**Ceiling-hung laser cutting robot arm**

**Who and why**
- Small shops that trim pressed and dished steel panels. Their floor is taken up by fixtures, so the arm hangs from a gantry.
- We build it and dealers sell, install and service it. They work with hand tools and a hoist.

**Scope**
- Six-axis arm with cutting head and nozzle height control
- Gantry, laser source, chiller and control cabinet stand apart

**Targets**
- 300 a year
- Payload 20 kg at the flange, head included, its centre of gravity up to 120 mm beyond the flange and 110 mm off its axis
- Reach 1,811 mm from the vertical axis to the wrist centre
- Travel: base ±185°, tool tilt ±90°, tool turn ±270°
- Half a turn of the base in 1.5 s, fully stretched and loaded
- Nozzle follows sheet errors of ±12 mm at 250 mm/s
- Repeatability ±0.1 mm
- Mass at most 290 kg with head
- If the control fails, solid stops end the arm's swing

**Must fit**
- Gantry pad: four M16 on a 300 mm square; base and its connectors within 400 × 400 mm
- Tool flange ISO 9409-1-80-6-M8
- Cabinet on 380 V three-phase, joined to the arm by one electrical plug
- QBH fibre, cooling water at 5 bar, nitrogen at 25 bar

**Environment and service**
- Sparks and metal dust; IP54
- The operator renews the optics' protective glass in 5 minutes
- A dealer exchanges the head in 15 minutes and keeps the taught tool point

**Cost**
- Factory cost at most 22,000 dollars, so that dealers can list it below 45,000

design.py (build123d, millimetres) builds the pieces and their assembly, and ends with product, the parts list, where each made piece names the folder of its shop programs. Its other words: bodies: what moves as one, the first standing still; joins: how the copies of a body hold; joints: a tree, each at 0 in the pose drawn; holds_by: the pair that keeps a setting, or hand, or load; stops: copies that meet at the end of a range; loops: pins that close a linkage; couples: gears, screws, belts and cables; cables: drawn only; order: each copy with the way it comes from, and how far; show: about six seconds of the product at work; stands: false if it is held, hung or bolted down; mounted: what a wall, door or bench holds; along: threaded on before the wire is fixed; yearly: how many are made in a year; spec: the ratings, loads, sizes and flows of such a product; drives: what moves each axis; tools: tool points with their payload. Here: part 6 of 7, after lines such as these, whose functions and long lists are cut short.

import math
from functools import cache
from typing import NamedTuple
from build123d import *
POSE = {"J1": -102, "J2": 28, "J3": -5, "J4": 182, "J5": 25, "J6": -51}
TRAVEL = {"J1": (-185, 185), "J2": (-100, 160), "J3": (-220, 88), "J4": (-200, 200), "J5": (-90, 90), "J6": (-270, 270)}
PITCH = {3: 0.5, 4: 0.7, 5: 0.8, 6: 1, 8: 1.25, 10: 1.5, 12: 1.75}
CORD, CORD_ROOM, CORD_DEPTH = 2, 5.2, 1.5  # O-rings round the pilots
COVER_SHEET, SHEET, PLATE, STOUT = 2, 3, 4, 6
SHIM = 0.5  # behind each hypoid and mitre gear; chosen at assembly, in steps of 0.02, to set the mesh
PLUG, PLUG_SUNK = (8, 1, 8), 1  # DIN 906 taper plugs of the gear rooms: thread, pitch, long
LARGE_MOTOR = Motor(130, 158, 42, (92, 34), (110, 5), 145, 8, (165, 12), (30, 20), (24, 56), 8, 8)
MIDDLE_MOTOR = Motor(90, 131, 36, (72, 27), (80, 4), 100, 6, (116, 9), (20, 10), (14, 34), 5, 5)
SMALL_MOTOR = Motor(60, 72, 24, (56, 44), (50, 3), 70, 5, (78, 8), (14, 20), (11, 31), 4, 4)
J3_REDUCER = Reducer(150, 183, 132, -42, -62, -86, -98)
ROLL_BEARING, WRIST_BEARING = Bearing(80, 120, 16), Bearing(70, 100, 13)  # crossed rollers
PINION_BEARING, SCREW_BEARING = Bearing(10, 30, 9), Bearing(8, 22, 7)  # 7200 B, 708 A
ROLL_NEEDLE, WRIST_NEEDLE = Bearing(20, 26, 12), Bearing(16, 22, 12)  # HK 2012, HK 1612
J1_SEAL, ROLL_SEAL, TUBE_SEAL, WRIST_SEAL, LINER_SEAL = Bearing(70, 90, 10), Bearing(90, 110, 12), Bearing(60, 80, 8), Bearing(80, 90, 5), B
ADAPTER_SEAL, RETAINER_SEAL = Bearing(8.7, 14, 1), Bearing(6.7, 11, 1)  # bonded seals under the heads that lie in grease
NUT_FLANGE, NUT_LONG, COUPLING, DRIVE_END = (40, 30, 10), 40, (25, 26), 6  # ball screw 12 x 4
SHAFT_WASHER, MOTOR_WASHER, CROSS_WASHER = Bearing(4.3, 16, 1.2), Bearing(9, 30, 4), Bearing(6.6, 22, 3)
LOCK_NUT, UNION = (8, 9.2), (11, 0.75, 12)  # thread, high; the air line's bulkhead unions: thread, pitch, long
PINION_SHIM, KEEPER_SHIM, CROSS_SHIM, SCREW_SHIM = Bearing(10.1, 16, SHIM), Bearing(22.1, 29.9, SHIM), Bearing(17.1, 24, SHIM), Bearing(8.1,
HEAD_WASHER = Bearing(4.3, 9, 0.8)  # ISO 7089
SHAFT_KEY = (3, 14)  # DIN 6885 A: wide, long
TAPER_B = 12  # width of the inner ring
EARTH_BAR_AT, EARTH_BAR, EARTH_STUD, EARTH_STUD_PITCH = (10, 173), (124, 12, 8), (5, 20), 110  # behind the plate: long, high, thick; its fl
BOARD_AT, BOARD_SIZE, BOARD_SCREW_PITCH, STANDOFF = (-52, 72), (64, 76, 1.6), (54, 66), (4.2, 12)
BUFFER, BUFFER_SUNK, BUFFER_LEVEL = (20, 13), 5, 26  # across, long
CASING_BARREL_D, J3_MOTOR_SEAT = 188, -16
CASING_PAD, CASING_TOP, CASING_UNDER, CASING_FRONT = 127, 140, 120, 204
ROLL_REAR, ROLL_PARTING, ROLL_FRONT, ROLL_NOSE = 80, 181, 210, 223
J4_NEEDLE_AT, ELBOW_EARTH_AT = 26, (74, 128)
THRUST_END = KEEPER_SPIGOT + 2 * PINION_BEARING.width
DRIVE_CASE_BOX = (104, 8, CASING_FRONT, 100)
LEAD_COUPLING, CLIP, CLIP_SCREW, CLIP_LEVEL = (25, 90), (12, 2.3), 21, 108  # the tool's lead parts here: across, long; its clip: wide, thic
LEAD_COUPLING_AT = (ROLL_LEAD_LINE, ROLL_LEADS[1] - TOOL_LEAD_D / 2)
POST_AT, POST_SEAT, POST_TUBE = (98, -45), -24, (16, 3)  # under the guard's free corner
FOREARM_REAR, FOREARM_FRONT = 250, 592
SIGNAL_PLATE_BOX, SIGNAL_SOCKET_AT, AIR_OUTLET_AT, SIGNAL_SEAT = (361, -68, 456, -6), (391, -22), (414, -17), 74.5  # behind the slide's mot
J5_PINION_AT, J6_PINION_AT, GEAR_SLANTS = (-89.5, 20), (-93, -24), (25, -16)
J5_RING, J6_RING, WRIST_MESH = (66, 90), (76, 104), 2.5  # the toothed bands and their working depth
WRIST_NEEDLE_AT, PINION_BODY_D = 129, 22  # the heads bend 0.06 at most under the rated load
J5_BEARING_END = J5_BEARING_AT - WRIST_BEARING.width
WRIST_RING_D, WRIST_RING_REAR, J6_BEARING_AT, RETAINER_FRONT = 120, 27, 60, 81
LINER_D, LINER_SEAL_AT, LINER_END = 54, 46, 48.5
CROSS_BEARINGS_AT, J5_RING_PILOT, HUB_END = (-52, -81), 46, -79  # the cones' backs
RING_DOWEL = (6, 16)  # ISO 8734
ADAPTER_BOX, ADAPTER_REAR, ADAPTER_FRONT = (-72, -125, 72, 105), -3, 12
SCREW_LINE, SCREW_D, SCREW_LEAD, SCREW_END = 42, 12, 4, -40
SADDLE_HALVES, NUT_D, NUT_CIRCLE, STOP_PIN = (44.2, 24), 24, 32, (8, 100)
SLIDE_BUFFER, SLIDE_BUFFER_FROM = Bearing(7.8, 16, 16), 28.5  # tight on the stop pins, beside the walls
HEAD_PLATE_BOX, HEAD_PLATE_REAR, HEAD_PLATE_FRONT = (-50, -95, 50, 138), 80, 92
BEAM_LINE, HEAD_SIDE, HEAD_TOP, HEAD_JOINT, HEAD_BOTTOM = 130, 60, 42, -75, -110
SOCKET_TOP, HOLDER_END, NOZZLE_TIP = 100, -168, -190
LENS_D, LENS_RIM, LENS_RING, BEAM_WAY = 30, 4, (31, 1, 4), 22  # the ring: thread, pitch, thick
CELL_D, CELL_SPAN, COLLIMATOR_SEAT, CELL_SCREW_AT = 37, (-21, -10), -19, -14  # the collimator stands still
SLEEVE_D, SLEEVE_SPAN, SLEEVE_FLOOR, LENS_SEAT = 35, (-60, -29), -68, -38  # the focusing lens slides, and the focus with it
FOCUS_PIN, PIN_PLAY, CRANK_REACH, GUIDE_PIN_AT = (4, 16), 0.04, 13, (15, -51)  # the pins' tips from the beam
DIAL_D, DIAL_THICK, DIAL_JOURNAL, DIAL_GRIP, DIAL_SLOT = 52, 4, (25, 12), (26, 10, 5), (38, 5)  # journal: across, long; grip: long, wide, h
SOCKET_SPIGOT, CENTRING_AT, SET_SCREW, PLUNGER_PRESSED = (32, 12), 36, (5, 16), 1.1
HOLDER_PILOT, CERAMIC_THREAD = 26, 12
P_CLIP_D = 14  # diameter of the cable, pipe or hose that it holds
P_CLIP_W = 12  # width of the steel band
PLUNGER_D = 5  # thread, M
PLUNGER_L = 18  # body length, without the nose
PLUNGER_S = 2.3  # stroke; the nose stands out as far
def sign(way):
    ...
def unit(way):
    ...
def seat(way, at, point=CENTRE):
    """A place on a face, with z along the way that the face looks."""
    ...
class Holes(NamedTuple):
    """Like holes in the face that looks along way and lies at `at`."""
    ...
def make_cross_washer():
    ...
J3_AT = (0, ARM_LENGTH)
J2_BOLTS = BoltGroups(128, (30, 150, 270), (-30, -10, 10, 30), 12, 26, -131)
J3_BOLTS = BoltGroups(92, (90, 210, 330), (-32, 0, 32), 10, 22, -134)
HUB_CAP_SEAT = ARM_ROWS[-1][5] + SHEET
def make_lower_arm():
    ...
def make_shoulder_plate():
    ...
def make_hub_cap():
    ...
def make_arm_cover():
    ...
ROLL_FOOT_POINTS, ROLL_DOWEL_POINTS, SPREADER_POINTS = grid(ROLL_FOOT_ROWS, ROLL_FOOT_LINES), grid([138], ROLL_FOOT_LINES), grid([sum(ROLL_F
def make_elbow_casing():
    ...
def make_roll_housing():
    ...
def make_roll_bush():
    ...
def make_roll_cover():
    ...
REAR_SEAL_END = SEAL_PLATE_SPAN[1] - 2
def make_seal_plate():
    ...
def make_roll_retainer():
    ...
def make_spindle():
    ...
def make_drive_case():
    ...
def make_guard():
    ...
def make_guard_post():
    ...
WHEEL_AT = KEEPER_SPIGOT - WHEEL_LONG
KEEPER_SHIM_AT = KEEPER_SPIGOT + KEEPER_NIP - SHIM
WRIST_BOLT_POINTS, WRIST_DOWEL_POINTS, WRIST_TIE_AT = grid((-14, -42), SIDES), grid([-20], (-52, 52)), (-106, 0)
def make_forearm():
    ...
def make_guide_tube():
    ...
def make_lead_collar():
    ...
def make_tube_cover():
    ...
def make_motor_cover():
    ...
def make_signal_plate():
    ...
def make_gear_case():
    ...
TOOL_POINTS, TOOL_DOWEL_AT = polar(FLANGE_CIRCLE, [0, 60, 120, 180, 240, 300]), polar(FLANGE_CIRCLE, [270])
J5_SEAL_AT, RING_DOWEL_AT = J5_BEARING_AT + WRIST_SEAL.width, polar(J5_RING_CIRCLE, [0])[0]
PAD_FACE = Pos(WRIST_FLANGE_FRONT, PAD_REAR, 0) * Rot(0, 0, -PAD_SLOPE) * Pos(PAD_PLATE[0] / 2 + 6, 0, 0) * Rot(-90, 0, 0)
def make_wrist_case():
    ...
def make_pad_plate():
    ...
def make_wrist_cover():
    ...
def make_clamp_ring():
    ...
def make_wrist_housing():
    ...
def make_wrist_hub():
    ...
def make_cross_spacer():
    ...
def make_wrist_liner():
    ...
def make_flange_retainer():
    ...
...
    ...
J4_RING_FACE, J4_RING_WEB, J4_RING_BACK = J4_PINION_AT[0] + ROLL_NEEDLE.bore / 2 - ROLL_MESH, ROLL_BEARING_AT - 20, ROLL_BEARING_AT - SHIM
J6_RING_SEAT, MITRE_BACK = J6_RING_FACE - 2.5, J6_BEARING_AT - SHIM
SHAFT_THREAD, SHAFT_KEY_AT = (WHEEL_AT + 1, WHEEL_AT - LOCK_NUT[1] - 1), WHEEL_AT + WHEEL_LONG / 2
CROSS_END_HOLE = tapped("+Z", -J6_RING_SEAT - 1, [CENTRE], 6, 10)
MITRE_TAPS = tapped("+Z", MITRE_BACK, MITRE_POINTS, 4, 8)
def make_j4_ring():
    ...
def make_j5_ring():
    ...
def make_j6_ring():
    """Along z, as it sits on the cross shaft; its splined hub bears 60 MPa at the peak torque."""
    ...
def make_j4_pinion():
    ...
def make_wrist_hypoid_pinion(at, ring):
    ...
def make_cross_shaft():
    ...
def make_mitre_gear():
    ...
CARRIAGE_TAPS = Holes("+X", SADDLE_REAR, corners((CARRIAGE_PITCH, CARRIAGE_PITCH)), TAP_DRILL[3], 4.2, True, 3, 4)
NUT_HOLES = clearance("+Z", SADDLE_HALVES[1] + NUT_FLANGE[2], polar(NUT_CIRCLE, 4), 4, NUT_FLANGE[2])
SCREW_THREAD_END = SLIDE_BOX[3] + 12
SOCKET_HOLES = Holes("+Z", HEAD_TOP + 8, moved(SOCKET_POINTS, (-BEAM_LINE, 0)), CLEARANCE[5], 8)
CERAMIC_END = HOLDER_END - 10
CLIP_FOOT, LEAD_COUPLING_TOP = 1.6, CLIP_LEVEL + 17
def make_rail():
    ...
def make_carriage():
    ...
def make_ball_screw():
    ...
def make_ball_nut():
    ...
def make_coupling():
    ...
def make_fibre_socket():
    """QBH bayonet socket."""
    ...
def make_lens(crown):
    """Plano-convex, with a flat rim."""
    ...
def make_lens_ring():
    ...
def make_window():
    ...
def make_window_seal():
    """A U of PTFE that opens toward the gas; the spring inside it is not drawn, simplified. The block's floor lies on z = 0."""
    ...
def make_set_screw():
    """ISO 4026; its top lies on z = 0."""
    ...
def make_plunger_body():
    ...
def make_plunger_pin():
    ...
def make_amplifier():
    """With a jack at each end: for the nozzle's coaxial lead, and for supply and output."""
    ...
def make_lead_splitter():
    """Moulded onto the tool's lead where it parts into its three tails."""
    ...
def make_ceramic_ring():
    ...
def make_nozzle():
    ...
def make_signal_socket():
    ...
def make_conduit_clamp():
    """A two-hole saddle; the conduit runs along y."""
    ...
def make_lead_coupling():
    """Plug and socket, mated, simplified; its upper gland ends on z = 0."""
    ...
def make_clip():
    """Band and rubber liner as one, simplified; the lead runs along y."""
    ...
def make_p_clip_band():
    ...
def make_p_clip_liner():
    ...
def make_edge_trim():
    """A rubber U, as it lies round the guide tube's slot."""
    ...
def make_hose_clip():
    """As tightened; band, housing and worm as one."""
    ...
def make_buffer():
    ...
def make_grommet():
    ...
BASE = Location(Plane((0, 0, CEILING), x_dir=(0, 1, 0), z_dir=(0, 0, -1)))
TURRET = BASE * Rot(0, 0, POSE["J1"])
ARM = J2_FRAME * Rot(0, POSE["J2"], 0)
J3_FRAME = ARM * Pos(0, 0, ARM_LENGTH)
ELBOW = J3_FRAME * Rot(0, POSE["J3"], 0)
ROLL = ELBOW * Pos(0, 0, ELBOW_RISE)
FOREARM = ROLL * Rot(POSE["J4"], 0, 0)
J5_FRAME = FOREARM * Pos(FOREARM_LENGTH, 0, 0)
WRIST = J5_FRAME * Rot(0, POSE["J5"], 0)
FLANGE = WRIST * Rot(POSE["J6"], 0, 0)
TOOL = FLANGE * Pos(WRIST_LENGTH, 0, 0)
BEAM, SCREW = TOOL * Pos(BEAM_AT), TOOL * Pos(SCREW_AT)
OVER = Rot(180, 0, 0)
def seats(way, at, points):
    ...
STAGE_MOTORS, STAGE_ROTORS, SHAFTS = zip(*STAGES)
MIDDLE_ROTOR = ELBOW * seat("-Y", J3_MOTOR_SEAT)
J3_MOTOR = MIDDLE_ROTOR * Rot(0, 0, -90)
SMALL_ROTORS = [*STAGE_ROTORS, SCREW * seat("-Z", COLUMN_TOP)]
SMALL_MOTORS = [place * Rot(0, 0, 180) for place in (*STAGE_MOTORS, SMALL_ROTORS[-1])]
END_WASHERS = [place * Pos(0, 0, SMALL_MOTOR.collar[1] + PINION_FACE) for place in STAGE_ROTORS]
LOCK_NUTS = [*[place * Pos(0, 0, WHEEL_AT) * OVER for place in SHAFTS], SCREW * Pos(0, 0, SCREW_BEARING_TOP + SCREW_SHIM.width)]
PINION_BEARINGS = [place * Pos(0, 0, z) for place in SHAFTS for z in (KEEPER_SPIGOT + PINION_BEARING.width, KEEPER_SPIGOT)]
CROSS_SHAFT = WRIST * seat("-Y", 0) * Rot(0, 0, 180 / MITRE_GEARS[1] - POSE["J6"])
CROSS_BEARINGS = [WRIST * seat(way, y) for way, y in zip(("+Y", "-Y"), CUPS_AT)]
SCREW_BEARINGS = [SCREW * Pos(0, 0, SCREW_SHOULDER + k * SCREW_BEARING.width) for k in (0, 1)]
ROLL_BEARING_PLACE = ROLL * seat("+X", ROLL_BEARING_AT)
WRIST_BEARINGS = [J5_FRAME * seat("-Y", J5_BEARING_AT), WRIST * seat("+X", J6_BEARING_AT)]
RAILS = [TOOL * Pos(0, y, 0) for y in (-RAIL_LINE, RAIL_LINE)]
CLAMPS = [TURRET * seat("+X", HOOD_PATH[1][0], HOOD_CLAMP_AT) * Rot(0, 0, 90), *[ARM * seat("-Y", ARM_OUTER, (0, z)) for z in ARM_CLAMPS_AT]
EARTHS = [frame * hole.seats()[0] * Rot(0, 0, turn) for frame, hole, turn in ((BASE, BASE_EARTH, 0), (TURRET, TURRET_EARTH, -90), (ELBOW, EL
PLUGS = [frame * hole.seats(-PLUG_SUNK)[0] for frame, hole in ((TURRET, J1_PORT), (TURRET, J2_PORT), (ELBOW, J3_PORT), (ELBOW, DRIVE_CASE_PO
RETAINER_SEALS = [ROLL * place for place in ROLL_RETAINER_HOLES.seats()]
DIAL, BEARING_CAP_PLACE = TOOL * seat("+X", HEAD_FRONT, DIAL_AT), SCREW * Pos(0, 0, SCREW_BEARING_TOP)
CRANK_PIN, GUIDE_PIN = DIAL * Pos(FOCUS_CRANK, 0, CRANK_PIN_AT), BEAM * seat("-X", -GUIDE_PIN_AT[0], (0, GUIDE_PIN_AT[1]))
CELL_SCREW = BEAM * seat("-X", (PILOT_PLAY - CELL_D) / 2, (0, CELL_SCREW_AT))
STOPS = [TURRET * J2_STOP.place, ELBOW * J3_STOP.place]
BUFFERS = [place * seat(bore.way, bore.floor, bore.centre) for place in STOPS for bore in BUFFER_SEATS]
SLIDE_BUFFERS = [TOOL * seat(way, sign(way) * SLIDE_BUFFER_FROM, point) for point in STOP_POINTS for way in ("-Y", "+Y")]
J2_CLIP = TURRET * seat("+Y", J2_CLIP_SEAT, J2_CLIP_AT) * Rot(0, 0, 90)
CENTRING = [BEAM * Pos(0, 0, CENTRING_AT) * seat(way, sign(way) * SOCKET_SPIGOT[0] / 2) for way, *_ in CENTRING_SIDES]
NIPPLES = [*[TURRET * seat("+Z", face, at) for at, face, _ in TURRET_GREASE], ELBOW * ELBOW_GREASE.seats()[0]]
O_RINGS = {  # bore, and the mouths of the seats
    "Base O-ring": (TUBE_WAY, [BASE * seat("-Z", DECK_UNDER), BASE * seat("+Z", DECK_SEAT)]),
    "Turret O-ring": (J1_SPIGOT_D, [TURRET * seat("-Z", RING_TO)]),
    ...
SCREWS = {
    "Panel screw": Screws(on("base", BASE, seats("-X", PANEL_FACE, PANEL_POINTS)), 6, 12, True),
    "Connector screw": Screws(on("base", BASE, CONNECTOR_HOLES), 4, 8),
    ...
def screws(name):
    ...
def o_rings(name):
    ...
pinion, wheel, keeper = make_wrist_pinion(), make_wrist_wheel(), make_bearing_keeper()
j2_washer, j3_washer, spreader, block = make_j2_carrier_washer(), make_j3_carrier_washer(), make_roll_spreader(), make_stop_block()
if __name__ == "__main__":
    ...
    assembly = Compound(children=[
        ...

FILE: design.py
        J2_CLIP * make_p_clip_band(),  # P-clip band-1
        J2_CLIP * make_p_clip_liner(),  # P-clip liner-1
        *[place * block for place in STOPS],  # Stop block
        *[place * make_buffer() for place in BUFFERS],  # Stop buffer
        *[place * make_grease_nipple() for place in NIPPLES],  # Grease nipple
        *[place * make_plug() for place in PLUGS],  # Taper plug
        *[place * make_conduit_clamp() for place in CLAMPS],  # Conduit clamp
        ARM * make_lower_arm(),  # Lower arm-1
        *[ARM * place * j2_washer for place in J2_BOLTS.places()],  # J2 carrier washer
        *[ARM * place * j3_washer for place in J3_BOLTS.places(J3_AT)],  # J3 carrier washer
        ARM * make_shoulder_plate(),  # Shoulder plate-1
        ARM * seat("-Y", HUB_CAP_SEAT, J3_AT) * make_hub_cap(),  # Hub cap-1
        ARM * make_arm_cover(),  # Arm cover-1
        J3_FRAME * make_reducer_carrier(J3_REDUCER, MIDDLE_MOTOR, J3_CARRIER_TAPS),  # J3 reducer carrier-1
        ELBOW * make_reducer_case(J3_REDUCER, J3_CASE_HOLES),  # J3 reducer case-1
        ELBOW * make_reducer_input(J3_REDUCER, MIDDLE_MOTOR, J3_MOTOR_SEAT),  # J3 reducer input-1
        ELBOW * make_elbow_casing(),  # Elbow casing-1
        J3_MOTOR * make_stator(MIDDLE_MOTOR),  # Middle motor stator-1
        MIDDLE_ROTOR * make_rotor(MIDDLE_MOTOR),  # Middle motor rotor-1
        J3_MOTOR * make_brake(MIDDLE_MOTOR),  # Middle motor brake-1
        J3_MOTOR * make_encoder(MIDDLE_MOTOR),  # Middle motor encoder-1
        J3_MOTOR * make_motor_plug(MIDDLE_MOTOR),  # Middle motor plug-1
        *[ELBOW * place * make_dowel(8, 20) for place in seats("+Z", CASING_TOP - 10, ROLL_DOWEL_POINTS)],  # Elbow dowel
        ROLL * make_roll_housing(),  # Roll housing-1
        *[ELBOW * place * spreader for place in seats("-Z", CASING_UNDER, SPREADER_POINTS)],  # Roll spreader
        ROLL * make_roll_cover(),  # Roll cover-1
        ROLL * seat("-X", ROLL_REAR) * make_grommet(),  # Grommet-1
        ROLL * make_roll_bush(),  # Roll bush-1
        ELBOW * seat("+Z", LEAD_COUPLING_TOP, LEAD_COUPLING_AT) * make_lead_coupling(),  # Lead coupling-1
        ELBOW * seat("-X", DRIVE_CASE_BOX[0], (LEAD_COUPLING_AT[1], CLIP_LEVEL)) * make_clip(),  # Coupling clip-1
        ROLL * make_seal_plate(),  # Seal plate-1
        ROLL * seat("+X", REAR_SEAL_END - TUBE_SEAL.width) * make_seal(TUBE_SEAL),  # Rear seal-1
        ROLL * make_roll_retainer(),  # Roll retainer-1
        *[place * make_washer(RETAINER_SEAL) for place in RETAINER_SEALS],  # Retainer bonded seal
        ROLL * seat("-X", ROLL_NOSE) * make_seal(ROLL_SEAL),  # Roll seal-1
        ROLL_BEARING_PLACE * make_roller_ring(ROLL_BEARING, False),  # Roll bearing outer ring-1
        ROLL_BEARING_PLACE * make_roller_ring(ROLL_BEARING, True),  # Roll bearing inner ring-1
        ELBOW * make_drive_case(),  # Drive case-1
        ELBOW * make_guard(),  # Guard-1
        ELBOW * seat("+Y", POST_SEAT, POST_AT) * make_guard_post(),  # Guard post-1
        *[place * make_stator(SMALL_MOTOR) for place in SMALL_MOTORS],  # Small motor stator
        *[place * make_rotor(SMALL_MOTOR) for place in SMALL_ROTORS],  # Small motor rotor
        *[place * make_brake(SMALL_MOTOR) for place in SMALL_MOTORS],  # Small motor brake
        *[place * make_encoder(SMALL_MOTOR) for place in SMALL_MOTORS],  # Small motor encoder
        *[place * make_motor_plug(SMALL_MOTOR) for place in SMALL_MOTORS],  # Small motor plug
        *[place * Pos(0, 0, SMALL_MOTOR.collar[1]) * pinion for place in STAGE_ROTORS],  # Wrist pinion
        *[place * Pos(0, 0, WHEEL_AT) * wheel for place in SHAFTS],  # Wrist wheel
        *[place * key_seat(PINION_BEARING.bore, SHAFT_KEY, SHAFT_KEY_AT) * make_key(*SHAFT_KEY) for place in SHAFTS],  # Shaft key
        *[place * make_washer(SHAFT_WASHER) for place in END_WASHERS],  # End washer
        *[place * keeper for place in SHAFTS],  # Bearing keeper
        *[place * Pos(0, 0, KEEPER_SHIM_AT) * make_washer(KEEPER_SHIM) for place in SHAFTS],  # Keeper shim
        *[place * make_lock_nut() for place in LOCK_NUTS],  # Lock nut
        *[place * make_roller_ring(PINION_BEARING, False) for place in PINION_BEARINGS],  # Pinion bearing outer ring
        *[place * make_roller_ring(PINION_BEARING, True) for place in PINION_BEARINGS],  # Pinion bearing inner ring
        SHAFTS[0] * Pos(0, 0, J4_NEEDLE_AT) * make_needle_bearing(ROLL_NEEDLE),  # Roll needle bearing-1
        *[place * Pos(0, 0, WRIST_NEEDLE_AT) * make_needle_bearing(WRIST_NEEDLE) for place in SHAFTS[1:]],  # Wrist needle bearing
        SHAFTS[0] * make_j4_pinion(),  # J4 hypoid pinion-1
        SHAFTS[1] * make_wrist_hypoid_pinion(J5_PINION_AT, J5_RING),  # J5 hypoid pinion-1
        SHAFTS[2] * make_wrist_hypoid_pinion(J6_PINION_AT, J6_RING),  # J6 hypoid pinion-1
        *[place * Pos(0, 0, THRUST_END) * make_washer(PINION_SHIM) for place in SHAFTS],  # Pinion shim
        FOREARM * make_j4_ring(),  # J4 hypoid ring-1
        FOREARM * seat("+X", J4_RING_BACK) * make_j4_shim(),  # J4 shim-1
        FOREARM * make_spindle(),  # Spindle-1
        FOREARM * make_forearm(),  # Forearm-1
        FOREARM * make_guide_tube(),  # Guide tube-1
        FOREARM * make_edge_trim(),  # Edge trim-1
        FOREARM * make_lead_collar(),  # Lead collar-1
        FOREARM * make_hose_clip(),  # Hose clip-1
        FOREARM * make_tube_cover(),  # Tube cover-1
        FOREARM * make_motor_cover(),  # Motor cover-1
        FOREARM * make_signal_plate(),  # Signal plate-1
        FOREARM * seat("+Z", SIGNAL_SEAT + SHEET, SIGNAL_SOCKET_AT) * make_signal_socket(),  # Signal socket-1
        FOREARM * seat("-Z", SIGNAL_SEAT, SIGNAL_SOCKET_AT) * make_nut(16, 19, 2.8),  # Socket nut-1
        FOREARM * seat("-Z", SIGNAL_SEAT, AIR_OUTLET_AT) * make_union(),  # Air outlet-1
        FOREARM * make_gear_case(),  # Gear case-1
        *[FOREARM * place * make_dowel(6, 16) for place in seats("+X", FOREARM_FRONT - 8, WRIST_DOWEL_POINTS)],  # Wrist dowel
        FOREARM * make_wrist_case(),  # Wrist case-1
        FOREARM * PAD_FACE * make_pad_plate(),  # Pad plate-1
        FOREARM * make_wrist_cover(),  # Wrist cover-1
        J5_FRAME * make_clamp_ring(),  # Clamp ring-1
        *[place * make_roller_ring(WRIST_BEARING, False) for place in WRIST_BEARINGS],  # Wrist bearing outer ring
        *[place * make_roller_ring(WRIST_BEARING, True) for place in WRIST_BEARINGS],  # Wrist bearing inner ring
        *[place * make_seal(WRIST_SEAL) for place in (J5_FRAME * seat("-Y", J5_SEAL_AT), WRIST * seat("-X", RETAINER_FRONT))],  # Wrist seal
        WRIST * make_j5_ring(),  # J5 hypoid ring-1
        WRIST * seat("-Y", J5_BEARING_END) * make_j5_shim(),  # J5 shim-1
        WRIST * seat("-Y", J5_BEARING_END + 10.5, RING_DOWEL_AT) * make_dowel(*RING_DOWEL),  # Ring dowel-1
        WRIST * make_wrist_hub(),  # Wrist hub-1
        WRIST * make_wrist_housing(),  # Wrist housing-1
        WRIST * make_wrist_liner(),  # Wrist liner-1
        WRIST * make_flange_retainer(),  # Flange retainer-1
        *[place * make_taper_outer_ring() for place in CROSS_BEARINGS],  # Cross bearing outer ring
        *[place * make_taper_inner_ring() for place in CROSS_BEARINGS],  # Cross bearing inner ring
        CROSS_SHAFT * Pos(0, 0, TAPER_B - CROSS_BEARINGS_AT[0]) * make_cross_spacer(),  # Cross spacer-1
        CROSS_SHAFT * make_cross_shaft(),  # Cross shaft-1
        *[CROSS_SHAFT * Pos(0, 0, z) * make_washer(CROSS_SHIM) for z in (-CROSS_BEARINGS_AT[0] - SHIM, -CROSS_BEARINGS_AT[1])],  # Cross shim
        CROSS_SHAFT * make_j6_ring(),  # J6 hypoid ring-1
        CROSS_SHAFT * Pos(0, 0, -J6_RING_SEAT) * make_cross_washer(),  # Cross washer-1
        FLANGE * seat("+X", 0) * make_mitre_gear(),  # Mitre gear-1
        FLANGE * seat("+X", MITRE_BACK) * make_mitre_shim(),  # Mitre shim-1
        FLANGE * seat("-X", LINER_SEAL_AT) * make_seal(LINER_SEAL),  # Liner seal-1
        FLANGE * make_tool_flange(),  # Tool flange-1
        TOOL * seat("+X", -9, TOOL_DOWEL_AT[0]) * make_dowel(8, 20),  # Tool dowel-1
        TOOL * make_tool_adapter(),  # Tool adapter-1
        TOOL * make_lead_splitter(),  # Lead splitter-1
        *[TOOL * place * make_dowel(6, 16) for place in seats("+X", ADAPTER_FRONT - 10, SLIDE_DOWEL_POINTS)],  # Slide dowel
        TOOL * make_slide_body(),  # Slide body-1
        TOOL * make_slide_cover(),  # Slide cover-1
        *[place * make_rail() for place in RAILS],  # Rail
        *[place * make_carriage() for place in RAILS],  # Carriage
        *[TOOL * place * make_dowel(*STOP_PIN) for place in seats("+Y", -STOP_PIN[1] / 2, STOP_POINTS)],  # Stop pin
        *[place * make_washer(SLIDE_BUFFER) for place in SLIDE_BUFFERS],  # Slide buffer
        SCREW * make_ball_screw(),  # Ball screw-1
        SCREW * make_ball_nut(),  # Ball nut-1
        *[place * make_roller_ring(SCREW_BEARING, False) for place in SCREW_BEARINGS],  # Screw bearing outer ring
        *[place * make_roller_ring(SCREW_BEARING, True) for place in SCREW_BEARINGS],  # Screw bearing inner ring
        BEARING_CAP_PLACE * make_washer(SCREW_SHIM),  # Screw shim-1
        BEARING_CAP_PLACE * make_bearing_cap(),  # Bearing cap-1
        SCREW * make_coupling(),  # Coupling-1
        TOOL * make_motor_column(),  # Motor column-1
        TOOL * make_saddle(),  # Saddle-1
        TOOL * make_head_plate(),  # Head plate-1
        TOOL * make_slide_wiper(),  # Slide wiper-1
        *[TOOL * place * make_dowel(5, 16) for place in (*seats("+X", HEAD_PLATE_REAR - 8, SADDLE_DOWEL_POINTS), *seats("+X", HEAD_PLATE_FRONT - 8, HEAD_DOWEL_POINTS), *seats("+Z", HEAD_JOINT - 8.5, BLOCK_DOWEL_POINTS))],  # Head dowel
        TOOL * make_amplifier(),  # Sensor amplifier-1
        TOOL * make_head_body(),  # Head body-1
        BEAM * Pos(0, 0, LENS_SEAT) * make_lens(1.2),  # Focusing lens-1
        BEAM * seat("-Z", COLLIMATOR_SEAT + LENS_RIM) * make_lens(1.9),  # Collimating lens-1
        BEAM * make_lens_sleeve(),  # Lens sleeve-1
        BEAM * make_lens_cell(),  # Lens cell-1
        *[BEAM * seat("-Z", z + LENS_RIM + LENS_RING[2]) * make_lens_ring() for z in (LENS_SEAT, COLLIMATOR_SEAT)],  # Lens ring
        CELL_SCREW * Pos(0, 0, SET_SCREW[1]) * make_set_screw(),  # Cell screw-1
        DIAL * make_focus_dial(),  # Focus dial-1
        *[place * make_dowel(*FOCUS_PIN) for place in (CRANK_PIN, GUIDE_PIN)],  # Focus pin
        *[DIAL * place * make_washer(HEAD_WASHER) for place in seats("+Z", DIAL_THICK, DIAL_POINTS)],  # Focus washer
        BEAM * make_fibre_socket(),  # Fibre socket-1
        *[BEAM * place * make_washer(HEAD_WASHER) for place in SOCKET_HOLES.seats()],  # Socket washer
        *[place * Pos(0, 0, SET_SCREW[1]) * make_set_screw() for place in CENTRING[:2]],  # Centring screw
        *[place * Pos(0, 0, PLUNGER_S - PLUNGER_PRESSED) * OVER * make_plunger_body() for place in CENTRING[2:]],  # Centring plunger body
        *[place * Pos(0, 0, PLUNGER_S) * OVER * make_plunger_pin() for place in CENTRING[2:]],  # Centring plunger pin
        *[TOOL * seat(way, sign(way) * HEAD_SIDE / 2, WATER_AT) * make_fitting(6) for way in ("+Y", "-Y")],  # Water fitting
        TOOL * make_window_block(),  # Window block-1
        TOOL * seat("-Y", -HEAD_SIDE / 2, GAS_AT) * make_fitting(10),  # Gas fitting-1
        TOOL * make_window_drawer(),  # Window drawer-1
        BEAM * Pos(0, 0, WINDOW_AT) * make_window(),  # Window-1
        BEAM * Pos(0, 0, DRAWER_FLOOR) * make_window_seal(),  # Window seal-1
        BEAM * make_nozzle_holder(),  # Nozzle holder-1
        BEAM * make_ceramic_ring(),  # Ceramic ring-1
        BEAM * make_nozzle(),  # Nozzle-1
        *o_rings("Base O-ring"),  # Base O-ring
        *o_rings("Turret O-ring"),  # Turret O-ring
        *o_rings("Adapter O-ring"),  # Adapter O-ring
        *o_rings("Shoulder O-ring"),  # Shoulder O-ring
        *o_rings("Elbow O-ring"),  # Elbow O-ring
        *o_rings("Large motor O-ring"),  # Large motor O-ring
        *o_rings("Middle motor O-ring"),  # Middle motor O-ring
        *o_rings("Small motor O-ring"),  # Small motor O-ring
        *o_rings("Roll O-ring"),  # Roll O-ring
        *o_rings("Seal plate O-ring"),  # Seal plate O-ring
        *o_rings("Socket O-ring"),  # Socket O-ring
        *o_rings("Dial O-ring"),  # Dial O-ring
        *o_rings("Drawer O-ring"),  # Drawer O-ring
        *o_rings("Holder O-ring"),  # Holder O-ring
        *o_rings("Ceramic O-ring"),  # Ceramic O-ring
        *screws("Panel screw"),  # Panel screw
        *screws("Connector screw"),  # Connector screw
        *screws("Battery box screw"),  # Battery box screw
        *screws("Board screw"),  # Board screw
        *screws("J1 carrier screw"),  # J1 carrier screw
        *screws("Cable tube screw"),  # Cable tube screw
        *screws("Bracket screw"),  # Bracket screw
        *screws("Harness clamp screw"),  # Harness clamp screw
        *screws("Earth screw"),  # Earth screw
        *screws("J1 lower screw"),  # J1 lower screw
        *screws("J1 upper screw"),  # J1 upper screw
        *screws("Centre wheel screw"),  # Centre wheel screw
        *screws("J1 pinion screw"),  # J1 pinion screw
        *screws("Adapter screw"),  # Adapter screw
        *screws("Large motor screw"),  # Large motor screw
        *screws("J2 case screw"),  # J2 case screw
        *screws("Hood screw"),  # Hood screw
        *screws("Hood clamp screw"),  # Hood clamp screw
        *screws("Hood cover screw"),  # Hood cover screw
        *screws("Stop screw"),  # Stop screw
        *screws("Clamp screw"),  # Clamp screw
        *screws("J2 carrier screw"),  # J2 carrier screw
        *screws("J3 carrier screw"),  # J3 carrier screw
        *screws("Hub cover screw"),  # Hub cover screw
        *screws("Arm cover screw"),  # Arm cover screw
        *screws("J3 case screw"),  # J3 case screw
        *screws("Middle motor screw"),  # Middle motor screw
        *screws("Roll housing screw"),  # Roll housing screw
        *screws("Roll retainer screw"),  # Roll retainer screw
        *screws("Seal plate screw"),  # Seal plate screw
        *screws("Clip screw"),  # Clip screw
        *screws("Roll cover screw"),  # Roll cover screw
        *screws("Drive case screw"),  # Drive case screw
        *screws("Guard screw"),  # Guard screw
        *screws("Small motor screw"),  # Small motor screw
        *screws("Post screw"),  # Post screw
        *screws("End screw"),  # End screw
        *screws("J4 ring screw"),  # J4 ring screw
        *screws("Spindle screw"),  # Spindle screw
        *screws("Tube cover screw"),  # Tube cover screw
        *screws("Motor cover screw"),  # Motor cover screw
        *screws("Signal plate screw"),  # Signal plate screw
        *screws("Wrist bolt"),  # Wrist bolt
        *screws("Gear case screw"),  # Gear case screw
        *screws("Pad screw"),  # Pad screw
        *screws("Wrist cover screw"),  # Wrist cover screw
        *screws("Clamp ring screw"),  # Clamp ring screw
        *screws("J5 ring screw"),  # J5 ring screw
        *screws("Wrist hub screw"),  # Wrist hub screw
        *screws("Flange retainer screw"),  # Flange retainer screw
        *screws("Cross shaft screw"),  # Cross shaft screw
        *screws("Mitre gear screw"),  # Mitre gear screw
        *screws("Tool screw"),  # Tool screw
        *screws("Bearing cap screw"),  # Bearing cap screw
        *screws("Slide cover screw"),  # Slide cover screw
        *screws("Amplifier screw"),  # Amplifier screw
        *screws("Slide screw"),  # Slide screw
        *screws("Rail screw"),  # Rail screw
        *screws("Column screw"),  # Column screw
        *screws("Carriage screw"),  # Carriage screw
        *screws("Ball nut screw"),  # Ball nut screw

        *screws("Head plate screw"),  # Head plate screw
        *screws("Head screw"),  # Head screw
        *screws("Focus screw"),  # Focus screw
        *screws("Socket screw"),  # Socket screw
        *screws("Window block screw"),  # Window block screw
        *screws("Drawer screw"),  # Drawer screw
        *screws("Nozzle holder screw"),  # Nozzle holder screw
    ])


# ================================================================ product
BLACK, SILVER = "#17181a paint", "aluminium"
IRON, DUCTILE, CAST, BAR, STEEL, GEAR_STEEL, TIN = "cast iron", "ductile iron", "aluminium A356", "aluminium 6061-T6", "steel C45", "case-hardening steel 16MnCr5", "steel DC01"
MADE = {  # the links' aluminium castings are heat-treated to T6
    (IRON, BLACK): ["Base"],
    (DUCTILE, BLACK): ["Turret"],
    (CAST, BLACK): ["Lower arm", "Elbow casing", "Roll housing", "Forearm", "Tube cover", "Motor cover", "Wrist case", "Wrist cover", "Wrist housing"],
    (BAR, BLACK): ["Motor adapter", "Roll retainer", "Drive case", "Gear case", "Flange retainer", "Tool adapter", "Slide body", "Saddle", "Motor column", "Head plate", "Window drawer", "Guide tube"],
    (BAR, SILVER): ["Seal plate", "Head body", "Window block", "Lens cell", "Lens sleeve", "Focus dial", "Nozzle holder"],
    (STEEL, "blackened steel"): ["Cable tube", "Spindle", "Wrist hub", "Tool flange", "J2 carrier washer", "J3 carrier washer", "Roll spreader", "Stop block"],
    (STEEL, "bright steel"): ["Bearing keeper", "Bearing cap", "Cross spacer", "Wrist liner", "Clamp ring"],
    (TIN, "bright steel"): ["J4 shim", "J5 shim", "Mitre shim"],
    (GEAR_STEEL, "grey steel"): ["Centre wheel", "J1 pinion", "Wrist pinion", "Wrist wheel"],
    ("mild steel S235", BLACK): ["Hood", "Guard post"],
    (TIN, BLACK): ["Hood cover", "Hub cap", "Arm cover", "Roll cover", "Guard", "Signal plate", "Pad plate"],
    (TIN, "blackened steel"): ["Slide cover"],
    ("felt", "dark grey felt"): ["Slide wiper"],
    ("mild steel S235", "zinc steel"): ["Connector plate", "Shoulder plate", "Harness bracket", "J1 pinion washer", "Cross washer"],
    ("rubber NBR", "black rubber"): ["Harness bush", "Roll bush", "Lead collar"],
    ("foam", "black rubber"): ["Panel gasket"],
    ("FR4", "green plastic"): ["Battery board"],
}
MOTOR_PARTS = ("stator", "rotor", "brake", "encoder", "plug")
P_CLIP_NAME = f"P-clip {P_CLIP_D} mm, band {P_CLIP_W} wide, rubber-lined steel, M5"


def bought(name, finish, grams, *threads, material="steel"):
    found = [thread for each in threads for thread in (each.threads() if isinstance(each, Holes) else [each])]
    return {"bought": name, "material": material, "finish": finish, "grams": grams, **({"threads": found} if found else {})}


def thread(male, d, pitch, start, end):
    return {"male": male, "d": d, "pitch": pitch, "from": [0, 0, start], "to": [0, 0, end]}


def motor_pieces(title, motor, name, finish, grams):
    finishes = (finish, "bright steel", finish, "black plastic", "black plastic" if motor is SMALL_MOTOR else "nickel")
    return {f"{title} motor {part}": bought(name, look, mass, *[end_hole(motor)] * (part == "rotor")) for part, look, mass in zip(MOTOR_PARTS, finishes, grams)}


def unit_pieces(title, name, parts):
    return {f"{title} {part}": bought(name, *entry) for part, entry in parts.items()}


def seal_piece(size, grams):
    return bought("rotary shaft seal {} x {} x {}, type A, nbr".format(*size), "black rubber", grams, material="rubber")


def shim_piece(size, grams):
    return bought(f"shim ring {size.bore:.0f} x {size.outside:.0f} x {size.width}, steel, DIN 988", "bright steel", grams)


def union_piece(finish):
    return bought("push-in bulkhead union M11x0.75, 6 mm tube, 10 bar", finish, 12, thread(True, *UNION[:2], 0, -UNION[2]), material="brass")


def fitting_piece(m, grams):
    return bought(f"push-in pneumatic fitting M{m}, {m} mm tube, straight, with sealing ring, 25 bar", "nickel", grams, thread(True, m, PITCH[m], 0, -0.8 * m), material="brass")


PINION_THREAD = thread(True, LOCK_NUT[0], PITCH[LOCK_NUT[0]], *SHAFT_THREAD)
PIECES = {
    **{name: {"folder": name.lower().replace(" ", "_"), "material": material, "finish": finish} for (material, finish), names in MADE.items() for name in names},
    **{name: {"bought": f"ISO{7380 if s.button else 4762} M{s.m}x{s.length}", "finish": "zinc steel" if name in ("Arm cover screw", "Connector screw") else "blackened steel"} for name, s in SCREWS.items()},
    **{name: {"bought": f"ORING {bore}x{CORD}"} for name, (bore, _) in O_RINGS.items()},
    **{f"{title} dowel": {"bought": "ISO2338 8x20"} for title in ("Turret", "Elbow", "Tool")},
    **motor_pieces("Large", LARGE_MOTOR, "AC servo motor 130 mm, 200 V, 2.5 kW, 12 N m, 4000 rpm, IP67, with 24 V brake, shaft seal and absolute encoder", "#5c5e61 paint", (5000, 2800, 1600, 400, 200)),
    **motor_pieces("Middle", MIDDLE_MOTOR, "AC servo motor 90 mm, 200 V, 1 kW, 4 N m, 5000 rpm, IP67, with 24 V brake, shaft seal and absolute encoder", "#5c5e61 paint", (2000, 1000, 700, 200, 100)),
    **motor_pieces("Small", SMALL_MOTOR, "AC servo motor 60 mm, 200 V, 400 W, 1.3 N m, 6000 rpm, IP67, with 24 V brake, shaft seal and absolute encoder", BLACK, (650, 290, 330, 120, 10)),
    **unit_pieces("J1 reducer", "hollow cycloidal reducer 250 mm, 35.75:1, 980 N m, sealed", {"case": ("bright steel", 9500, J1_CASE_HOLES[1]), "carrier": ("grey steel", 8900, J1_CARRIER_TAPS), "input": ("grey steel", 1100, J1_INPUT_TAPS)}),
    **unit_pieces("J2 reducer", "cycloidal reducer 222 mm, 136:1, 1225 N m, sealed", {"case": (BLACK, 5400), "carrier": (BLACK, 7700, J2_CARRIER_TAPS), "input": ("grey steel", 900)}),
    **unit_pieces("J3 reducer", "cycloidal reducer 183 mm, 160:1, 600 N m, sealed", {"case": (BLACK, 3600), "carrier": (BLACK, 5050, J3_CARRIER_TAPS), "input": ("grey steel", 250)}),
    **unit_pieces("J4 hypoid", "hypoid reducer set 136 mm, 60:1, lapped", {"ring": ("grey steel", 1350), "pinion": ("grey steel", 130, PINION_THREAD)}),
    **unit_pieces("J5 hypoid", "hypoid reducer set 90 mm, 60:1, lapped", {"ring": ("grey steel", 260), "pinion": ("grey steel", 410, PINION_THREAD)}),
    **unit_pieces("J6 hypoid", "hypoid reducer set 104 mm, 40:1, splined hub, lapped", {"ring": ("grey steel", 570), "pinion": ("grey steel", 400, PINION_THREAD)}),
    **unit_pieces("Roll bearing", "crossed roller bearing 80 x 120 x 16, split outer ring, 42.1 kN", {"outer ring": ("ground steel", 402), "inner ring": ("ground steel", 298)}),
    **unit_pieces("Wrist bearing", "crossed roller bearing 70 x 100 x 13, split outer ring, 27.7 kN", {"outer ring": ("ground steel", 200), "inner ring": ("ground steel", 150)}),
    **unit_pieces("Pinion bearing", "angular contact ball bearing 7200 B, 10 x 30 x 9, matched back to back, 7 kN", {"outer ring": ("ground steel", 18), "inner ring": ("ground steel", 12)}),
    **unit_pieces("Screw bearing", "angular contact ball bearing 708 A, 8 x 22 x 7, matched back to back and preloaded, 1.45 kN axial", {"outer ring": ("ground steel", 7), "inner ring": ("ground steel", 5)}),
    **unit_pieces("Cross bearing", "taper roller bearing 30203, 17 x 40 x 13.25", {"outer ring": ("ground steel", 25), "inner ring": ("ground steel", 50)}),
    "Roll needle bearing": bought("drawn cup needle bearing HK2012, 20 x 26 x 12", "bright steel", 14),
    "Wrist needle bearing": bought("drawn cup needle bearing HK1612, 16 x 22 x 12", "bright steel", 12),
    **unit_pieces("Ball", "ball screw and nut 12 x 4, thread 156 long, 8.8 kN", {
        "screw": ("bright steel", 150, thread(True, SCREW_D, SCREW_LEAD, SCREW_END, SCREW_SHOULDER), thread(True, 8, PITCH[8], SCREW_BEARING_TOP, SCREW_THREAD_END)),
        "nut": ("grey steel", 137, thread(False, SCREW_D, SCREW_LEAD, NUT_HOLES.at - NUT_LONG, NUT_HOLES.at)),
    }),
    "Rail": bought("profile rail and carriage miniature 12, long, 145 long, 3.72 kN", "ground steel", 94),
    "Carriage": bought("profile rail and carriage miniature 12, long, 145 long, 3.72 kN", "ground steel", 54, CARRIAGE_TAPS),
    "Cross shaft": bought("mitre gear m3 z28 with 17 mm splined shaft, case-hardened, ground and lapped as a pair", "grey steel", 470, CROSS_END_HOLE),
    "Mitre gear": bought("mitre gear m3 z28, case-hardened, ground and lapped as a pair, bored to order", "grey steel", 400, MITRE_TAPS),
    "Coupling": bought("jaw coupling 25 x 26, clamp hub 6, keyed hub 11, 5 N m", SILVER, 30, material="aluminium"),
    "J1 seal": seal_piece(J1_SEAL, 55),
    "Roll seal": seal_piece(ROLL_SEAL, 80),
    "Rear seal": seal_piece(TUBE_SEAL, 38),
    "Wrist seal": seal_piece(WRIST_SEAL, 14),
    "Liner seal": seal_piece(LINER_SEAL, 7),
    "Adapter bonded seal": bought("bonded seal M8, 8.7 x 14 x 1, nitrile, 400 bar", "zinc steel", 0.55),
    "Retainer bonded seal": bought("bonded seal M6, 6.7 x 11 x 1, nitrile, 400 bar", "zinc steel", 0.35),
    "Taper plug": bought("taper screw plug DIN906 M8x1, steel, hexagon socket 4", "blackened steel", 2.5, thread(True, *PLUG[:2], 0, -PLUG[2])),
    "End washer": bought("large or penny washer M4, 16 x 1.2, zinc steel", "zinc steel", 1.8, material="mild steel"),
    **{f"{title} washer": {"bought": "ISO7089 M4"} for title in ("Focus", "Socket")},
    **{f"{title} screw": {"bought": "ISO4026 M{}x{}".format(*SET_SCREW), "finish": "blackened steel"} for title in ("Centring", "Cell")},
    "Focus pin": {"bought": "ISO2338 {}x{}".format(*FOCUS_PIN)},
    **unit_pieces("Centring plunger", "spring plunger M5 x 18, pin, socket, steel, 5 to 18 N", {"body": ("blackened steel", 1.72, thread(True, PLUNGER_D, PITCH[PLUNGER_D], -PLUNGER_L, 0)), "pin": ("hardened steel", 0.174)}),
    "Shaft key": bought("parallel key DIN 6885 A 3 x 3 x 14", "bright steel", 1),
    "Pinion shim": shim_piece(PINION_SHIM, 0.5),
    "Keeper shim": shim_piece(KEEPER_SHIM, 1.3),
    "Cross shim": shim_piece(CROSS_SHIM, 0.9),
    "Screw shim": shim_piece(SCREW_SHIM, 0.8),
    **{f"{title} dowel": {"bought": "ISO2338 6x16"} for title in ("Wrist", "Slide")},
    "Head dowel": {"bought": "ISO2338 5x16"},
    "Ring dowel": bought("hardened dowel pin {} m6 x {}, steel, ISO 8734".format(*RING_DOWEL), "ground steel", 3.55, material="hardened steel, 60 HRC"),
    "Stop pin": {"bought": "ISO2338 {}x{}".format(*STOP_PIN)},
    "Lock nut": {"bought": f"ISO7040 M{LOCK_NUT[0]}"},
    "Standoff": {"bought": f"STANDOFF M3x{STANDOFF[1]}"},
    "Grease nipple": bought("cone-head lubricating fitting, M6", "zinc steel", 3, thread(True, 6, PITCH[6], 0, -5.5)),
    "Gas fitting": fitting_piece(10, 28),
    "Air inlet": union_piece("black plastic"),
    "Air outlet": union_piece("nickel"),
    "Union nut": bought("hex lock nut M11x0.75, 14 across flats, 3 high", "nickel", 2, thread(False, *UNION[:2], 0, 3), material="brass"),
    "Water fitting": fitting_piece(6, 10),
    "Conduit clamp": bought("two-hole saddle clamp for 46 mm conduit", BLACK, 88),
    "Lead coupling": bought("in-line circular hybrid connector M23, plug and socket, keyed, 630 V 9 A and signals, IP67", "nickel", 120, material="brass"),
    "Coupling clip": bought("rubber-lined loop clamp for 25 mm, long tab, M5", "zinc steel", 12),
    "P-clip band": bought(P_CLIP_NAME, "zinc steel", 6.3, material="zinc steel"),
    "P-clip liner": {**bought(P_CLIP_NAME, "black rubber", 1.5, material="rubber"), "flexible": True},
    "Hose clip": bought("worm-drive hose clip 80 to 100 mm, band 12 wide, DIN 3017", "zinc steel", 34),
    "Edge trim": bought("edge trim, U-section for 2 mm sheet, 220 long", "black rubber", 5, material="rubber"),
    "Lead splitter": bought("moulded three-way cable splitter for an 11 mm lead, 630 V, IP67", "black rubber", 20, material="TPU"),
    "Stop buffer": bought("polyurethane buffer pad {} x {}, 90 Shore A".format(*BUFFER), "black rubber", 5, material="TPU"),
    "Slide buffer": bought("polyurethane buffer bush {} x {} x {}, 80 Shore A".format(*SLIDE_BUFFER), "black rubber", 3, material="TPU"),
    "Earth terminal": bought("ring terminal M5, 4 mm2, tinned copper", "tin", 2, material="copper"),
    "Toothed washer": bought("serrated lock washer DIN 6798 A 5.3", "zinc steel", 0.3),
    "Grommet": bought("rubber grommet for a 52 mm hole, 52 x 44, 3 mm panel", "black rubber", 9, material="rubber"),
    "Connector": bought(
        "heavy-duty modular bulkhead connector, size 24 B, keyed, 110 crimp pins + 2 PE: three power modules 830 V, 3 x 40 A + 4 x 10 A; one brake module 160 V, 17 x 10 A; two signal modules 32 V, 36 x 4 A",
        SILVER, 420, material="aluminium",
    ),
    "Earth bar": bought("earth terminal bar 8 x 12, brass, 12 ways, 0.5 to 10 mm2, 63 A", "brass", 95, material="brass"),
    "Earth stud": {"bought": "STUD M{}x{}".format(*EARTH_STUD)},
    "Earth nut": {"bought": f"ISO4032 M{EARTH_STUD[0]}"},
    "Battery box": bought("panel battery box with lid, 4 x C cells, 6 V", "black plastic", 380, material="ABS"),
    "Signal socket": bought("circular connector M16, 24 pins, panel, front mount, 30 V, 1.5 A", "nickel", 20, thread(True, 16, 1.5, 0, -9), material="brass"),
    "Socket nut": bought("hex lock nut M16x1.5, 19 across flats, 2.8 high", "nickel", 3, thread(False, 16, 1.5, 0, 2.8), material="brass"),
    "Fibre socket": bought("QBH fibre receptacle, flange 52", "bright steel", 420, material="stainless steel"),
    "Collimating lens": bought("collimating lens 30 mm, f 100, fused silica, 1064 nm", "clear", 8, material="glass"),
    "Focusing lens": bought("focusing lens 30 mm, f 155, fused silica, 1064 nm", "clear", 7, material="glass"),
    "Lens ring": bought("threaded lens retaining ring M31x1, bore 26", "black plastic", 2.4, thread(True, *LENS_RING[:2], 0, LENS_RING[2]), material="aluminium"),
    "Window": bought("protective window 27.9 x 6, fused silica, 1064 nm", "clear", 8, material="glass"),
    "Window seal": {**bought("spring-energised PTFE face seal for a 27.9 window, 32.2 x 24 x 3.55, 30 bar", "white plastic", 1.5, material="PTFE"), "flexible": True},
    "Sensor amplifier": bought("capacitive gap sensor amplifier, 24 V 50 mA, 0 to 10 V out, IP65", SILVER, 45, material="aluminium"),
    "Ceramic ring": bought("ceramic nozzle ring 24 mm with sensor contact", "white plastic", 17, thread(True, CERAMIC_THREAD, PITCH[CERAMIC_THREAD], HOLDER_END, HOLDER_END + 10), thread(False, 8, PITCH[8], CERAMIC_END, CERAMIC_END + 8), material="ceramic"),
    "Nozzle": bought("cutting nozzle, 1.5 mm, copper", "copper", 12, thread(True, 8, PITCH[8], CERAMIC_END, CERAMIC_END + 6), material="copper"),
}


def copies(*names):
    """Copies by name: "Rail" is its first copy or all of a set of screws, and ("Rail", 1, 2) those numbers."""
    named = [name if isinstance(name, tuple) else (name, *range(1, 1 + (len(SCREWS[name].places) if name in SCREWS else 1))) for name in names]
    return [name if name[0] == "@" else f"{name}-{number}" for name, *numbers in named for number in numbers]


def motor_case(title, number=1):
    return [(f"{title} motor {part}", number) for part in MOTOR_PARTS if part != "rotor"]


def whole_motor(title, number=1):
    return [(f"{title} motor {part}", number) for part in MOTOR_PARTS]


def bearing(title, *numbers):
    return [(f"{title} bearing {ring} ring", *numbers) for ring in ("outer", "inner")]


def stage_bodies(k, axis):
    return {
        f"{axis} rotor": [("Small motor rotor", k), ("Wrist pinion", k), ("End washer", k)],
        f"{axis} shaft": [f"{axis} hypoid pinion", ("Pinion shim", k), ("Pinion bearing inner ring", 2 * k - 1, 2 * k), ("Shaft key", k), ("Wrist wheel", k), ("Lock nut", k)],
    }


def earth_lug(k):
    return [("Earth terminal", k), ("Toothed washer", k)]


BODIES = {
    "base": [
        "Base", "Connector plate", "Panel gasket", "Connector", "Battery box", "Air inlet", "Union nut", "Battery board", ("Standoff", 1, 2, 3, 4),
        "Earth bar", ("Earth stud", 1, 2), ("Toothed washer", 7, 8), ("Earth nut", 1, 2),
        "Cable tube", "Harness bracket", "Harness bush", ("Conduit clamp", 5), *earth_lug(1), "J1 reducer carrier", ("Base O-ring", 1, 2),
    ],
    "turret": [
        "Turret", "J1 reducer case", "Turret dowel", "J1 seal", "Motor adapter", ("Adapter bonded seal", 1, 2, 3, 4), *motor_case("Large"), *motor_case("Large", 2), "J2 reducer case", "Hood",
        ("Grease nipple", 1, 2), ("Taper plug", 1, 2), *earth_lug(2), "Conduit clamp", "Turret O-ring", "Adapter O-ring", "Shoulder O-ring", ("Large motor O-ring", 1, 2),
        "Hood cover", "P-clip band", "P-clip liner", "Stop block", ("Stop buffer", 1, 2),
    ],
    "J1 input": ["J1 reducer input", "Centre wheel"],
    "J1 rotor": ["Large motor rotor", "J1 pinion", "J1 pinion washer"],
    "arm": ["Lower arm", "J2 reducer carrier", "J3 reducer carrier", "Shoulder plate", "Hub cap", "Arm cover", ("Conduit clamp", 2, 3), ("J2 carrier washer", 1, 2, 3), ("J3 carrier washer", 1, 2, 3), *earth_lug(6)],
    "J2 rotor": [("Large motor rotor", 2), "J2 reducer input"],
    "elbow": [
        "Elbow casing", "J3 reducer case", *motor_case("Middle"), ("Elbow dowel", 1, 2), "Roll housing", "Roll cover", "Grommet", "Seal plate", "Rear seal", "Roll retainer", "Roll seal", "Roll bearing outer ring",
        "Drive case", "Guard", "Guard post", *motor_case("Small"), "Bearing keeper", ("Pinion bearing outer ring", 1, 2), "Roll needle bearing", ("Grease nipple", 3), ("Taper plug", 3, 4, 5), *earth_lug(3),
        ("Conduit clamp", 4), "Elbow O-ring", "Middle motor O-ring", "Small motor O-ring", "Roll O-ring", "Seal plate O-ring", "Roll bush", "Lead coupling", "Coupling clip", ("Retainer bonded seal", *range(1, 9)),
        "Keeper shim", ("Roll spreader", 1, 2), ("Stop block", 2), ("Stop buffer", 3, 4),
    ],
    "J3 rotor": ["Middle motor rotor", "J3 reducer input"],
    "forearm": [
        "Forearm", "Spindle", "J4 hypoid ring", "J4 shim", "Roll bearing inner ring", "Guide tube", "Tube cover", "Motor cover", "Signal plate", "Signal socket", "Socket nut", "Air outlet", "Gear case", ("Wrist dowel", 1, 2),
        "Wrist case", "Pad plate", "Wrist cover", "Clamp ring", "Wrist bearing outer ring", "Wrist seal", *motor_case("Small", 2), *motor_case("Small", 3), ("Bearing keeper", 2, 3), ("Pinion bearing outer ring", 3, 4, 5, 6),
        ("Wrist needle bearing", 1, 2), ("Small motor O-ring", 2, 3), ("Union nut", 2), ("Taper plug", 6, 9, 10), *earth_lug(4), ("Keeper shim", 2, 3), "Edge trim", "Lead collar", "Hose clip",
    ],
    **stage_bodies(1, "J4"), **stage_bodies(2, "J5"), **stage_bodies(3, "J6"),
    "wrist": ["Wrist housing", "Wrist hub", "J5 hypoid ring", "J5 shim", "Ring dowel", "Wrist bearing inner ring", ("Wrist bearing outer ring", 2), ("Wrist seal", 2), "Wrist liner", "Flange retainer", ("Cross bearing outer ring", 1, 2), ("Taper plug", 7)],
    "cross shaft": ["Cross shaft", ("Cross shim", 1, 2), "J6 hypoid ring", "Cross washer", "Cross spacer", ("Cross bearing inner ring", 1, 2)],
    "tool": [
        "Tool flange", "Mitre gear", "Mitre shim", "Liner seal", ("Wrist bearing inner ring", 2), "Tool dowel", "Tool adapter", "Slide body", ("Rail", 1, 2), ("Stop pin", 1, 2), ("Screw bearing outer ring", 1, 2),
        "Motor column", *motor_case("Small", 4), ("Taper plug", 8), *earth_lug(5), "Lead splitter", "Bearing cap", ("Slide dowel", 1, 2), "Slide cover", ("Slide buffer", 1, 2, 3, 4),
    ],
    "slide rotor": ["Ball screw", ("Screw bearing inner ring", 1, 2), "Screw shim", ("Lock nut", 4), "Coupling", ("Small motor rotor", 4)],
    "head": [
        "Saddle", ("Carriage", 1, 2), "Ball nut", "Head plate", "Slide wiper", ("Head dowel", *range(1, 7)), "Sensor amplifier", "Head body", "Fibre socket", ("Socket washer", 1, 2, 3, 4),
        ("Centring screw", 1, 2), ("Centring plunger body", 1, 2), ("Centring plunger pin", 1, 2), ("Water fitting", 1, 2),
        "Lens cell", "Collimating lens", ("Lens ring", 2), "Cell screw", ("Focus pin", 2), ("Focus washer", 1, 2), "Socket O-ring", "Dial O-ring", "Drawer O-ring",
        "Window block", "Gas fitting", "Window drawer", "Window", "Window seal", "Nozzle holder", "Holder O-ring", "Ceramic ring", "Ceramic O-ring", "Nozzle",
    ],
    "dial": ["Focus dial", "Focus pin"],
    "lens": ["Lens sleeve", "Focusing lens", "Lens ring"],
}


def spot(frame, point=(0, 0, 0)):
    return [round(v, 4) for v in (frame * Pos(point)).position]


def heading(frame, way="+Z"):
    return [round(v, 7) for v in (frame * Pos(unit(way))).position - frame.position]


def hinge(name, parent, child, frame, way="+Z"):
    limits = {"range": [end - POSE[name] for end in TRAVEL[name]]} if name in TRAVEL else {}
    return {"name": name, "type": "hinge", "on": parent, "moves": child, "at": spot(frame), "axis": heading(frame, way), **limits}


def couple(follows, drive, ratio, follower, driver, **more):
    return {"follows": follows, "drive": drive, "ratio": ratio, "between": copies(follower, driver), **more}


def drive(joint, title, number, rated, peak, speed, **more):
    return {"joint": joint, "by": copies((f"{title} motor stator", number), (f"{title} motor rotor", number)), "rated": rated, "peak": peak, "speed": speed, "brake": True, **more}


def put(frame, way, *names, travel=400):
    return {"put": copies(*names), "from": heading(frame, way), "travel": travel}


def first(*names):
    return {"put": copies(*names)}


def screw_in(name, *numbers):
    screw = SCREWS[name]
    return put(screw.places[numbers[0] - 1 if numbers else 0][1], "+Z", (name, *numbers) if numbers else name, travel=screw.length + 100)


def group(name, *order):
    return {"group": name, "steps": list(order)}


def geared_motor(k):
    rotor = STAGE_ROTORS[k - 1]
    return group(f"geared motor {k}", first(*whole_motor("Small", k)), put(rotor, "+Z", ("Wrist pinion", k)), put(rotor, "+Z", ("End washer", k)), screw_in("End screw", k))


def mount_motor(k):
    flange = STAGE_MOTORS[k - 1]
    return [put(flange, "-Z", ("Small motor O-ring", k)), put(flange, "-Z", f"@geared motor {k}"), screw_in("Small motor screw", *range(4 * k - 3, 4 * k + 1))]


def cartridge(k, axis):
    shaft = SHAFTS[k - 1]
    return group(f"{axis} cartridge", first(f"{axis} hypoid pinion"), put(shaft, "-Z", ("Pinion shim", k)), put(shaft, "-Z", *bearing("Pinion", 2 * k - 1)), put(shaft, "-Z", *bearing("Pinion", 2 * k)), put(shaft, "+X", ("Shaft key", k)))


def mount_shaft(k, axis, needles):
    return [put(SHAFTS[k - 1], "-Z", name) for name in (needles, f"@{axis} cartridge", ("Keeper shim", k), ("Bearing keeper", k), ("Wrist wheel", k), ("Lock nut", k))]


def mount_earth(k):
    return [*[put(EARTHS[k - 1], "+Z", name, travel=60) for name in earth_lug(k)], screw_in("Earth screw", k)]


def stop_unit(k):
    return group(f"stop {k}", first(("Stop block", k)), *[put(BUFFERS[n - 1], "+Z", ("Stop buffer", n), travel=60) for n in (2 * k - 1, 2 * k)])


def mount_stop(k):
    return [stop_unit(k), put(STOPS[k - 1], "+Z", f"@stop {k}"), screw_in("Stop screw", 2 * k - 1, 2 * k)]


def plug_in(*numbers):
    return [put(PLUGS[k - 1], "+Z", ("Taper plug", k), travel=60) for k in numbers]


def moved_by(frame, *points):
    return [[a - b for a, b in zip(spot(frame, point), spot(frame))] for point in points]


ORDER = [
    group("J1 reducer", first("J1 reducer case", "J1 reducer carrier", "J1 reducer input"), put(TURRET, "+Z", "Turret dowel"), put(TURRET, "+Z", "Centre wheel"), screw_in("Centre wheel screw")),
    group("turret", first("Turret"), put(TURRET, "-Z", "J1 seal", "Turret O-ring"), put(TURRET, "-Z", "@J1 reducer"), screw_in("J1 lower screw"), screw_in("J1 upper screw")),
    group("J1 motor", first(*whole_motor("Large")), put(TURRET, "-Z", "J1 pinion"), put(TURRET, "-Z", "J1 pinion washer"), screw_in("J1 pinion screw")),
    first("Base"), put(BASE, "+Z", ("Base O-ring", 2)), put(BASE, "+Z", "@turret"), screw_in("J1 carrier screw"), put(BASE, "-Z", "Base O-ring"), put(BASE, "-Z", "Cable tube", travel=450), screw_in("Cable tube screw"),
    group("harness clamp", first("Harness bracket"), put(CLAMPS[4], "+Z", "Harness bush"), put(CLAMPS[4], "+Z", ("Conduit clamp", 5)), screw_in("Harness clamp screw")),
    put(BASE, "-Z", "@harness clamp"), screw_in("Bracket screw"), *mount_earth(1), *mount_earth(2), *plug_in(1, 2),
    put(TURRET, "+Z", "Adapter O-ring", ("Grease nipple", 1, 2)), put(TURRET, "+Z", "Motor adapter"), put(TURRET, "+Z", ("Adapter bonded seal", 1, 2, 3, 4)), screw_in("Adapter screw"),
    put(TURRET, "+Z", "Large motor O-ring"), put(TURRET, "+Z", "@J1 motor"), screw_in("Large motor screw", 1, 2, 3, 4),
    put(TURRET, "-Y", "Shoulder O-ring"), put(TURRET, "-Y", "J2 reducer case", "J2 reducer carrier", "J2 reducer input"), screw_in("J2 case screw"),
    put(TURRET, "+Y", ("Large motor O-ring", 2)), put(TURRET, "+Y", *whole_motor("Large", 2)), screw_in("Large motor screw", 5, 6, 7, 8),
    group("hood", first("Hood"), put(CLAMPS[0], "+Z", "Conduit clamp"), screw_in("Hood clamp screw")),
    put(TURRET, "+Z", "@hood"), screw_in("Hood screw"), put(TURRET, "+Z", "Hood cover"), screw_in("Hood cover screw"),
    put(TURRET, "+Y", "P-clip band", "P-clip liner"), screw_in("Clip screw", 2), *mount_stop(1),
    put(ARM, "-Y", "Lower arm"), *mount_earth(6), put(ARM, "-Y", ("J2 carrier washer", 1, 2, 3)), screw_in("J2 carrier screw"), put(ARM, "-Y", "Shoulder plate"), screw_in("Hub cover screw", 1, 2, 3),
    group(
        "elbow", first("Elbow casing"), put(ELBOW, "-Y", "Elbow O-ring"), put(ELBOW, "-Y", "J3 reducer case", "J3 reducer carrier", "J3 reducer input"), screw_in("J3 case screw"),
        put(ELBOW, "+Y", "Middle motor O-ring", ("Grease nipple", 3)), *plug_in(3), put(ELBOW, "+Y", *whole_motor("Middle")), screw_in("Middle motor screw"), put(ELBOW, "+Z", ("Elbow dowel", 1, 2)),
    ),
    put(ARM, "+Y", "@elbow"), put(ARM, "-Y", ("J3 carrier washer", 1, 2, 3)), screw_in("J3 carrier screw"), put(ARM, "-Y", "Hub cap"), screw_in("Hub cover screw", 4),
    group("flange retainer", first("Flange retainer"), put(WRIST, "+X", ("Wrist seal", 2))),
    group("mitre gear", first("Mitre gear"), put(WRIST, "-X", "Liner seal"), put(WRIST, "+X", "Mitre shim")),
    group("flange", first("Tool flange"), put(WRIST, "-X", "@flange retainer"), put(WRIST, "-X", *bearing("Wrist", 2)), put(WRIST, "-X", "@mitre gear"), screw_in("Mitre gear screw")),
    group("cross shaft", first("Cross shaft"), put(WRIST, "-Y", "Cross shim")),
